**Hand-over note: hoof nippers, after the visit to the farriers' supplier**

The customer sells to farriers and stock keepers. He wants end cutting pincers for trimming the overgrown wall of a hoof. The user holds the hoof between the knees, takes one handle in each hand, and bites along the wall from heel to toe. The cut must leave a level face, ready for the rasp. The tool cuts horn only, not nails.

He expects 20,000 a year, at a middle price: better than market-stall tools, but not a master farrier's showpiece.

What he needs:

- Shut, it lies in a 400 mm tray and slips into an apron pocket 75 mm wide and 30 mm deep.
- Mass 1 kg at most.
- Cutting edges at least 20 mm long, opening 25 mm or more within 45 degrees of handle swing.
- At least 20 mm of depth behind the edges for the clipping, measured where they meet.
- 300 N from each hand, at the middle of the hold, gives at least 1.5 kN at the edges.
- 400 N from each hand on the shut tool bends nothing for good, and the edges do not spoil each other.
- Shut, no gap over 0.1 mm between the edges.
- A hold at least 120 mm long on each handle, red so that it shows in straw, and secure when wet. Shut, the holds stay 20 mm apart for the knuckles and span no more than 65 mm.
- It lives in mud, urine and disinfectant, is put away damp, and must not rust.
- It survives a 1 m drop onto concrete.

The maker is a general hand-tool works. It has plastics moulding, presses, machining, grinding, forging, heat treatment, cold forming and finishing, and regular suppliers of castings, springs, fasteners, turned parts, bar, wire and resins.

**Design reasoning**

Positions are measured from the pivot: x runs along the tool, positive toward the hands.

## What the hoof and the hands ask for

**1. Two load cases.** In work, 300 N a hand must become 1.5 kN, a ratio of 5. The harder case is 400 N a hand on the shut tool, when no horn takes the force and steel meets steel.

**2. One pivot.** A compound linkage would give more force in less length, but it adds pivots that wear and fill with mud. A simple crossed lever reaches the ratio inside 400 mm, so I use that.

**3. Reach and handle length.** From edge to pivot I need 24 mm of throat, 4 mm of heel and 13 mm to the pivot's centre: 41 mm. The middle of the hold is at x = 242 mm. The ratio is 242/41 = 5.9, and 300 N gives 1.77 kN. A 50 mm reach on the same handles would give 1.45 kN and fail. Overall length is 354 mm.

## A jaw that cuts level and clears its waste

**4. Bevel inside, flat outside.** A bevel on both sides would leave a ridge on the hoof. I put a 20 degree bevel on the throat side only. The front is flat for 10 mm either side of the cut, then falls back on a 100 mm radius so that the outer corners do not dig in.

**5. Throat and width.** The throat is 46 mm across. With 10.5 mm of steel each side, the shut jaws measure 67 mm, inside the 75 mm pocket. The jaw flares from 18 mm thick at the throat's back to a 24 mm edge. The throat's rim is eased on both faces.

**6. Heels that protect the edges.** If the edges alone stopped a 400 N squeeze, they would carry 400 × 242/41 = 2.4 kN. I put a stop face on each jaw between throat and pivot, with 0.06 mm between them when the edges touch. The edges therefore meet first and finish the cut; then the jaws spring and the heels share the load. I estimate that this starts at about 1.1 kN on the edges, 0.7 kN at the low end of the tolerances.

## A joint under 30 mm thick

**7. Halved lap.** In a box joint one lever passes through a slot in the other. That takes two different forgings, and a slot closed hot round the mate. A halved lap lets both levers come from one forging. Two 9 mm bosses make 18 mm, and 24.6 mm over the heads. An 18 mm length of each lap is ground to bear; the rest is relieved by 0.15 mm.

**8. Shoulder rivet.** An M8 bolt with a normal locknut adds 13.3 mm, which makes 31.3 mm, too thick for the pocket, and it can be wrongly adjusted. A plain rivet would clamp both levers as its tail is set, so the riveter would decide the play. I step the rivet instead. A 7.52 mm stem is pressed into a 7.5 mm bore in one lever, and the other lever turns on a 9.46 mm journal in a 9.5 mm bore. The journal is 9.06 mm long against a 9 mm boss, so grinding sets the 0.06 mm end play.

**9. Rivet strength.** With only 0.7 kN on the edges, the heels take (400 × 242 − 700 × 41)/15.5 = 4.4 kN. The rivet carries the sum with the hand's force, 5.5 kN. Shear in the stem is 5500/44.4 = 124 MPa. With an estimated effective lever of 3 mm, bending is 5500 × 3/41.7 = 400 MPa. Cold-worked type 304 yields at about 600 MPa, so the rivet must not be annealed. If the load sits at the middle of the boss, the lever is 4.5 mm and bending is 590 MPa, practically at yield. The true lever must be worked out before release, and the stem thickened if it is much over 3 mm.

## Levers against bending and rust

**10. One forging, two bores.** The second lever is the first turned over about its long axis. One set of dies serves both, and only the bore differs. Separate blades would need fasteners and crevices in the wettest place.

**11. Steel.** Plated carbon steel loses its plating at every honing. I choose type 420 stainless, tempered to about 32 HRC, with jaw and boss induction hardened to about 53 HRC.

**12. Handle section.** Behind the crook, at x = 55 mm, the handle is 15 mm wide and 11 mm high. The moment is 400 × 187 = 75 N m and the section modulus about 350 mm³, giving 210 MPa. With the crook's curve I estimate a peak of 280 MPa, against a yield of about 700. The section narrows toward the hand as the moment falls.

**13. The neck at the lap.** Here the steel is 8.85 mm thick and 19 mm wide: 84 N m over 532 mm³ is 160 MPa, before the stress raised by the 1 mm root. The rear shoulder runs at 47 degrees, parallel to the other lever's neck, and leaves about 1.1 mm for forging variation.

## A hold for wet hands

**14. Moulded sleeve.** Bare steel is slippery when wet. A dipped coat would work but needs its own dipping and fusing line. I mould a red TPU sleeve with a 1.3 mm wall, 0.2 mm tighter than the steel all round, and glue it on. A 0.5 mm step in the steel stops its mouth, and the handle's taller, outward-curled end resists pulling off.

## Making 20,000 pairs

- **Levers (40,000):** drop forge with the parting in the plane of the joint and 5 degrees of draft; temper; mill the lap, bevel and front; drill and ream; induction harden; grind the bearing face, bore, stop and edge, and the turning boss's outer face; polish. The edge is forged blunt and cut later. The root of the heel is sunk so that the wheel can run out.
- **Rivet (20,000):** cold head, roll the oil groove, tumble, grind, passivate and oil. The hollow tail spreads under an orbital tool at low force.
- **Grips (40,000):** injection mould on a core held at both ends, then blow off with air. The far-end support leaves a 2.5 mm vent.
- **Bought in:** bar, wire, resin, adhesive and oil. There are no catalogue parts.

## Putting the pair together

1. Lay the lever with the small bore down, bearing face up.
2. Lower the other lever onto it and line up the edges.
3. Press in the oiled rivet until its shoulder seats.
4. Support the made head and spin the tail over.
5. Check for free swing, then hone the edges together against a light.
6. Degrease and glue the handle ends, and push the grips up to their steps.

## Check against the brief

| Target | Verdict |
|---|---|
| 400 mm tray | Met: 354 mm |
| Pocket 75 × 30 mm | Met: 67 × 25 mm |
| Mass 1 kg | Met: 870 g |
| Edges 20 mm | Met: 24 mm |
| Opening 25 mm at 45 degrees | Met: 2 × 41 × sin 22.5° = 31 mm |
| Depth 20 mm | Met: 24 mm |
| 1.5 kN at 300 N | Met by calculation while horn keeps the heels apart: 1.77 kN, less about 2% for friction at the oiled rivet. Over about the last 0.1 to 0.2 mm the heels take a share, so the end of the cut is to be tested on horn |
| 400 N, no lasting bend, edges unspoiled | To be tested: nominal stresses in the levers are well below yield, but the roots, the rivet's lever and heel sharing are estimates |
| Edge gap 0.1 mm | Met as drawn: zero; each pair is checked after honing |
| Hold 120 mm, red | Met: 140 mm, red |
| Secure when wet | To be tested |
| 20 mm apart, 65 mm span | Met: 25.8 mm at the closest, 58 mm over the tips |
| Level cut | To be tested on horn |
| No rust; 1 m drop | To be tested, with the sleeve and its glue also soaked in urine and disinfectant |
| Middle price | Not costed |

Trade-offs I accept:

- The larger bore's centre is about 1.1 diameters from the boss's edge, where 1.5 is usual. The thinnest wall is about 5.5 mm, and 5500/(2 × 5.5 × 9) = 56 MPa on average, so the boss carries the load. Keeping 1.5 in this boss means a journal near 7 mm and a stem near 5 mm, which would see about 1,350 MPa in bending.
- The root beside the heel is the most stressed place, at an estimated 1,000 MPa in skin that yields at about 1,400. That covers one squeeze, not many: fatigue in the wet is still open and must be worked out, with a larger root radius if it falls short.
- At 32 HRC the handles are softer than the 38 to 45 HRC common on such tools, because they are tempered before milling.
- The levers stop at 79.5 degrees, with the hands about 340 mm apart. This is a two-handed tool both ways.
- The thin edges will chip on nails.

design.py (build123d, millimetres) builds the pieces and their assembly, and ends with product, the parts list, where each made piece names the folder of its shop programs. Its other words: bodies: what moves as one, the first standing still; joins: how the copies of a body hold; joints: a tree, each at 0 in the pose drawn; holds_by: the pair that keeps a setting, or hand, or load; lifted: off the floor for this move; stops: copies that meet at the end of a range; order: each copy with the way it comes from, and how far; show: about six seconds of the product at work; set: formed after fitting; yearly: how many are made in a year; spec: the ratings, loads, sizes and flows of such a product; tolerances: datums, sizes and fits that matter, by piece.

FILE: design.py
"""Hoof nippers, 14 inch: two halves of one forging on a shoulder rivet, with red grips.

The rivet is fast in the fixed half, and the other half turns on its journal.
A half is drawn about its pivot: the handle runs to +x, and z = 0 is both the
bearing face of the joint and the parting of the forging.
"""
from functools import cache
from math import atan2, cos, degrees, radians, sin, sqrt, tan

from build123d import *


beyond = 40  # cuts run out this far from the centre line

# Boss and neck
draft = 5  # the sides keep their draft and a faint parting line
edge_r = 1.5
cheek = 9  # half the thickness of the joint
step_h = 2  # the handle stands this far past the bearing face
boss_front, boss_side = -11.5, 13
neck_in, neck_out, neck_end = 9, 24, 55
# Outline at the parting, round the boss, the crook, the elbow and the waist: x, y, corner radius
NECK = [(boss_front, boss_side, 15), (boss_front, -boss_side, 10), (25.5, -boss_side, 3), (46, neck_in, 16),
        (neck_end + 15, neck_in, 3), (neck_end + 15, neck_out, 3), (36, neck_out, 4), (26, 15.5, 25),
        (17.5, 11.5, 12), (10, boss_side, 12)]
scallop_at, scallop_r = (18, -17, 14), 10.5

# Handle: x, inner y, outer y, lower z, upper z, corner radius
grip_x = 172
step_l = 0.5  # a chamfer leads down to the steel under the grip, and stops the sleeve
BARE = [(neck_end, neck_in, neck_out, -step_h, cheek, edge_r), (94, 10, 24, -3, 8.5, 1.5),
        (133, 11.5, 24.5, -4.5, 7.5, 1.5), (grip_x - step_l, 13.5, 25, -6.5, 6.5, 2)]
# Under the grip the steel steps in
COVERED = [(grip_x, 14, 24.5, -6, 6, 2), (212, 15, 24.5, -6, 6, 2), (252, 16, 24.5, -6.5, 6.5, 2.5),
           (292, 17, 24.5, -7.5, 7.5, 3)]
tip_length, tip_curl = 19.5, 6  # past the last row the handle curls outward and closes

# Jaw: x, half the width of the head, width of the rounded back
JAW = [(-45, 25.5, 25), (-41, 28.5, 25), (-37, 30.5, 23), (-33, 32.5, 20), (-29, 33.5, 17), (-25, 33.5, 15), (-21, 33, 14),
       (-17, 32, 13), (-13, 30, 11), (-9, 25.5, 8), (-5, 19.5, 5), (-1, 15, 3), (3, 13, 2.5), (7, 11.5, 2.5)]
reach = 41  # pivot to cutting edge
edge_length = 24
throat_x, throat_y = -17, 23  # the jaw flares from the back of the throat to the edge
throat_front_r, throat_back_r = 9, 8.5
rim_z, rim_slope = 8.5, 40  # above this height the throat's rim is eased, most where the jaw flares
rim_lead = 2.5  # the easing starts this much lower, in the forging's stock
crown = 0.2  # the rounded back runs out into flat cheeks
heel_stock = 2  # the jaw is forged this far past the centre line
front_flat, front_r = 10, 100  # the front is ground flush beside the edge, then curves back
bevel = 20
land = 0.1
heel_gap = 0.06  # the edges meet first; under a hard squeeze the jaws spring and the heels share the load

# Joint
shoulder_x = -13
notch_r, notch_y = 2, 1.7  # a cutter's radius at the root of the heel, sunk for the wheel to run out
step_x, step_angle = 39.5, 47  # where and how the rear shoulder crosses the centre line, clear of the mate
front_root_r, rear_root_r = 1, 1  # at the foot of the shoulders; the rear one stays clear of the mate's forged neck
bearing_l, relief = 18, 0.15  # the lap is relieved before and behind the ground bearing face
bore_d, fixed_bore_d, bore_chamfer = 9.5, 7.5, 0.5
swing = 79.5  # wide open, each rear shoulder meets the back of the mate's jaw

# Rivet: its shoulder seats on the fixed half, so setting the tail cannot clamp the half that turns
head_d, head_h = 17.5, 3.5
head_r, rim_r = 2, 0.5  # the crown's radius, and that of the other corners and roots
journal_d = bore_d - 0.04  # ground, and softer than the bore, so that the rivet wears first
end_play = 0.06  # the journal is this much longer than the ground boss is thick
seat_z = cheek + end_play
groove_d, groove_w = bore_d - 0.5, 1.5  # holds the oil
stem_d = fixed_bore_d + 0.02  # pressed into the fixed half
set_d, set_h, set_r = 11, 3, 1.5  # the head spun from the tail
hollow_d, hollow_z = 4, 1 - cheek  # the tail is hollow, so it sets with little force

grip_wall = 1.1
grip_stretch = 0.2  # the sleeve is this much tighter than the steel all round
vent_d, vent_y = 2.5, 26  # in the far end: steadies the mould's core, and lets the air out on fitting


def handle_section(x, y0, y1, z0, z1, r, wall=0):
    """Flat faces, sides drafted from the parting, eased corners; wall grows it all round."""
    y0, y1, z0, z1 = y0 - wall, y1 + wall, z0 - wall, z1 + wall
    down, up = (abs(z) * tan(radians(draft)) for z in (z0, z1))
    with BuildSketch(Plane.YZ.offset(x)) as section:
        Polygon((y0, 0), (y0 + down, z0), (y1 - down, z0), (y1, 0), (y1 - up, z1), (y0 + up, z1), align=None)
        fillet([v for v in section.vertices() if abs(v.Y) > 0.5], r + wall)
    return section.sketch.face()


def tip_sections(wall=0):
    """The handle's last section, thinning to a round-ended spoon as it curls."""
    x, y0, y1, _, z1, r = COVERED[-1]
    sections = []
    for angle in range(0, 90, 7):
        along, thick = sin(radians(angle)), cos(radians(angle)) ** 0.7
        mid = (y0 + y1) / 2 + (tip_curl + wall / 2) * along * (0.1 + 0.9 * along)
        half, high = (y1 - y0) / 2 * thick, z1 * sqrt(1 - along**6)
        sections.append(handle_section(x + (tip_length + wall) * along, mid - half, mid + half, -high, high,
                                       r * thick, wall * thick**0.3))
    return sections


def flare(x):
    """Half the jaw's thickness at x."""
    return cheek + (edge_length / 2 - cheek) * (min(x - throat_x, 0) / (reach + throat_x)) ** 2


def jaw_section(x, width, back):
    """A D: round at the jaw's back, square toward the centre line."""
    high = flare(x) + crown
    side = heel_stock - high * tan(radians(draft))
    with BuildSketch(Plane.YZ.offset(x)) as section:
        with BuildLine():
            for z in (high, -high):
                Bezier((-width, 0), (-width, z), (back - width, z))
            Polyline((back - width, -high), (side, -high), (heel_stock, 0), (side, high), (back - width, high))
        make_face()
    return section.sketch.face()


def jaw_line():
    """The jaw's cut faces in plan, in order: front, flat, land, bevel and throat, up to the heel."""
    corner = (front_r - reach - sqrt(front_r**2 - (beyond - front_flat) ** 2), -beyond)
    bevel_from = (land - reach, 0)
    bevel_to = (land - reach + throat_y * tan(radians(bevel)), -throat_y)
    with BuildLine() as line:
        RadiusArc(corner, (-reach, -front_flat), front_r)
        Polyline((-reach, -front_flat), (-reach, 0), bevel_from)
        FilletPolyline(bevel_from, bevel_to, (throat_x, -throat_y), (throat_x, -heel_gap / 2),
                       radius=(throat_front_r, throat_back_r))
    return line.wire()


def hook_outline():
    """What stays of the jaw, in plan; its side on the centre line is the heel's stop face."""
    line, root = jaw_line(), JAW[-1][0] + 1
    with BuildSketch() as outline:
        with BuildLine():
            add(line)
            Polyline(line @ 1, (shoulder_x, -heel_gap / 2), (shoulder_x, 2 * notch_r), (root, 2 * notch_r),
                     (root, -beyond), line @ 0)
        make_face()
    return outline.sketch.face()


def make_lap():
    """The room for the mate's boss, between the front and the rear shoulder."""
    run = beyond / tan(radians(step_angle))
    with BuildPart() as lap:
        with BuildSketch(Plane.XY.offset(relief)):
            Polygon((shoulder_x, -beyond), (step_x + run, -beyond), (step_x - run, beyond), (shoulder_x, beyond), align=None)
        extrude(amount=-edge_length)
        for side, radius in ((0, front_root_r), (-1, rear_root_r)):
            fillet(lap.edges().group_by(Axis.Z)[-1].sort_by(Axis.X)[side], radius)
        Box(bearing_l, 2 * beyond, cheek, align=(Align.CENTER, Align.CENTER, Align.MIN), mode=Mode.SUBTRACT)
    return lap.part


def make_rim():
    """The oval countersink that eases the throat on both faces."""
    with BuildPart() as rim:
        for rise in (-rim_lead, edge_length / 2):
            r = throat_front_r + rise / tan(radians(rim_slope))
            with BuildSketch(Plane.XY.offset(rim_z + rise)), Locations((throat_x - throat_front_r, 0)):
                SlotCenterToCenter(2 * (throat_y - throat_front_r), 2 * r, rotation=90)
        loft()
        mirror(about=Plane.XY)
    return rim.part


@cache
def make_jaw():
    """The jaw's outer form, before its front and throat are cut."""
    nose, root = JAW[0][0] - 1, JAW[-1][0] + 1
    sections, rim = [jaw_section(*row) for row in JAW], make_rim()
    with BuildPart() as jaw:
        loft(sections)
        with BuildSketch(Plane.XZ):
            with BuildLine():
                Polyline((root, 0), (root, cheek), (throat_x, cheek))
                Bezier((throat_x, cheek), ((throat_x + nose) / 2, cheek), (nose, flare(nose)))
                Line((nose, flare(nose)), (nose, 0))
                mirror(about=Plane.XZ)
            make_face()
        extrude(amount=beyond, both=True, mode=Mode.INTERSECT)
        add(rim, mode=Mode.SUBTRACT)
    return jaw.part


@cache
def make_handle_end(wall=0):
    """The length of the handle that the grip covers; wall grows it all round."""
    bar, tip = [handle_section(*row, wall) for row in COVERED], tip_sections(wall)
    with BuildPart() as end:
        loft(bar)
        loft(tip)
    return end.part


def make_handle():
    bare = [handle_section(*row) for row in BARE]
    step, end = [bare[-1], handle_section(*COVERED[0])], make_handle_end()
    with BuildPart() as handle:
        loft(bare)
        loft(step)
        add(end)
    return handle.part


@cache
def make_lever():
    """Boss, neck and handle, as forged."""
    handle = make_handle()
    with BuildPart() as lever:
        with BuildSketch() as outline:
            with BuildLine():
                FilletPolyline([c[:2] for c in NECK], radius=[c[2] for c in NECK], close=True)
            make_face()
        extrude(amount=cheek, taper=draft)
        extrude(outline.sketch, -step_h, taper=draft)
        levels = lever.edges().group_by(Axis.Z)
        fillet(levels[0] + levels[-1], edge_r)
        split(bisect_by=Plane.YZ.offset(neck_end), keep=Keep.BOTTOM)
        add(handle)
        with Locations(scallop_at):
            Sphere(scallop_r, mode=Mode.SUBTRACT)
    return lever.part


@cache
def make_half(bore=bore_d):
    jaw, lever, hook, lap = make_jaw(), make_lever(), hook_outline(), make_lap()
    with BuildPart() as half:
        add(jaw)
        extrude(hook, edge_length, both=True, mode=Mode.INTERSECT)
        add(lever)
        with Locations((shoulder_x, notch_y)):
            Cylinder(notch_r, edge_length, mode=Mode.SUBTRACT)
        add(lap, mode=Mode.SUBTRACT)
        Hole(bore / 2)
        chamfer(half.edges(Select.LAST).filter_by(GeomType.CIRCLE), bore_chamfer)
    return half.part


def make_fixed_half():
    return make_half(fixed_bore_d)


@cache
def make_grip_room():
    """The sleeve's inside, with its vent."""
    end = make_handle_end(-grip_stretch)
    with BuildPart() as room:
        add(end)
        with BuildSketch(Plane.YZ.offset(COVERED[-1][0] + tip_length)), Locations((vent_y, 0)):
            Circle(vent_d / 2)
        extrude(amount=vent_d, both=True)
    return room.part


def make_grip():
    skin, room = make_handle_end(grip_wall), make_grip_room()
    with BuildPart() as grip:
        add(skin)
        add(room, mode=Mode.SUBTRACT)
    return grip.part


def make_rivet():
    """As set: made head, journal, shoulder, stem and spun head."""
    top, bottom = seat_z + head_h, -cheek - set_h
    with BuildPart() as rivet:
        with BuildSketch(Plane.XZ):
            with BuildLine():
                FilletPolyline((0, top), (head_d / 2, top), (head_d / 2, seat_z), (journal_d / 2, seat_z),
                               (journal_d / 2, 0), radius=(head_r, rim_r, rim_r))
                FilletPolyline((journal_d / 2, 0), (stem_d / 2, 0), (stem_d / 2, -cheek), radius=rim_r)
                FilletPolyline((stem_d / 2, -cheek), (set_d / 2, -cheek), (set_d / 2, bottom), (hollow_d / 2, bottom),
                               (hollow_d / 2, hollow_z), (0, hollow_z), radius=(rim_r, set_r, set_r, rim_r))
                Line((0, hollow_z), (0, top))
            make_face()
            with Locations((journal_d / 2, seat_z / 2)):
                Rectangle(journal_d - groove_d, groove_w, mode=Mode.SUBTRACT)
        revolve(axis=Axis.Z)
    return rivet.part


rest_x, rest_z = set_d / 2 - set_r, cheek + set_h
lean = degrees(atan2(rest_z - COVERED[-1][4] - grip_wall, COVERED[-1][0] - rest_x))
upper = Location((0, 0, rest_z + rest_x * tan(radians(lean))), (0, 0, 90)) * Rotation(0, lean, 0)
lower = upper * Rotation(180, 0, 0)
pivot = Axis.Z.located(upper)

if __name__ == "__main__":
    fixed_half, half, rivet, grip = make_fixed_half(), make_half(), make_rivet(), make_grip()
    assembly = Compound(children=[
        lower * fixed_half,  # Fixed half-1
        upper * half,  # Half-1
        upper * rivet,  # Rivet-1
        lower * grip,  # Grip-1
        upper * grip,  # Grip-2
    ])

# Stop face, front and bevel are ground from the bore, so that the edges meet first and flush.
# The land is ground in the same holding as the stop face, and as closely.
JAW_FACES = [{"at": [throat_x + 1, -heel_gap / 2, 0], "place": 0.01},
             {"at": [-reach, -front_flat / 2, 0], "place": 0.01},
             {"at": [land - reach + front_flat * tan(radians(bevel)), -front_flat, 0], "place": 0.02}]

product = {
    "name": "Hoof nippers",
    "yearly": 20000,
    "pieces": {
        "Half": {"folder": "half", "material": "stainless steel 420", "finish": "stainless steel"},
        "Fixed half": {"folder": "fixed_half", "material": "stainless steel 420", "finish": "stainless steel"},
        "Rivet": {"folder": "rivet", "material": "stainless steel 304", "finish": "stainless steel", "set": True},
        "Grip": {"folder": "grip", "material": "TPU", "finish": "#d8342f plastic"},
    },
    "bodies": {"lower half": ["Fixed half-1", "Grip-1", "Rivet-1"], "upper half": ["Half-1", "Grip-2"]},
    "joins": [["Grip-1", "Fixed half-1", "glue"], ["Grip-2", "Half-1", "glue"], ["Rivet-1", "Fixed half-1", "stake"]],
    # No spring or latch: the tool is picked up, and the hands open and shut it.
    "joints": [{"name": "open", "type": "hinge", "on": "lower half", "moves": "upper half",
                "at": pivot.position, "axis": pivot.direction, "range": [0, swing], "holds_by": "hand", "lifted": True}],
    "stops": [{"joint": "open", "at": 0, "between": ["Half-1", "Fixed half-1"]},  # edge on edge, backed by the heels
              {"joint": "open", "at": swing, "between": ["Half-1", "Fixed half-1"]}],  # rear shoulder on jaw
    # The rivet goes in oiled; the edges are honed together on the riveted pair, and the grips go on last.
    "order": [{"put": ["Fixed half-1"]},
              {"put": ["Half-1"], "from": pivot.direction, "travel": 30},
              {"put": ["Rivet-1"], "from": pivot.direction, "travel": 40},
              {"put": ["Grip-1", "Grip-2"], "from": upper.x_axis.direction, "travel": 150}],
    "show": [{"move": {"open": 45}, "seconds": 1.5}, {"move": {"open": 0}, "seconds": 1.5},
             {"move": {"open": 35}, "seconds": 1.5}, {"move": {"open": 0}, "seconds": 1.5}],
    "tolerances": {"Half": {"features": [*JAW_FACES, {"at": [0, -(bore_d + head_d) / 4, cheek], "place": 0.01}]},
                   "Fixed half": {"features": JAW_FACES},
                   "Rivet": {"features": [{"at": [(bore_d + head_d) / 4, 0, seat_z], "place": 0.01}]}},
    "spec": {"size": [67, 354, 25], "grams": 870, "use": "held, outdoor", "drop_mm": 1000,
             "loads": [{"joint": "open", "newtons": 400}]},
}
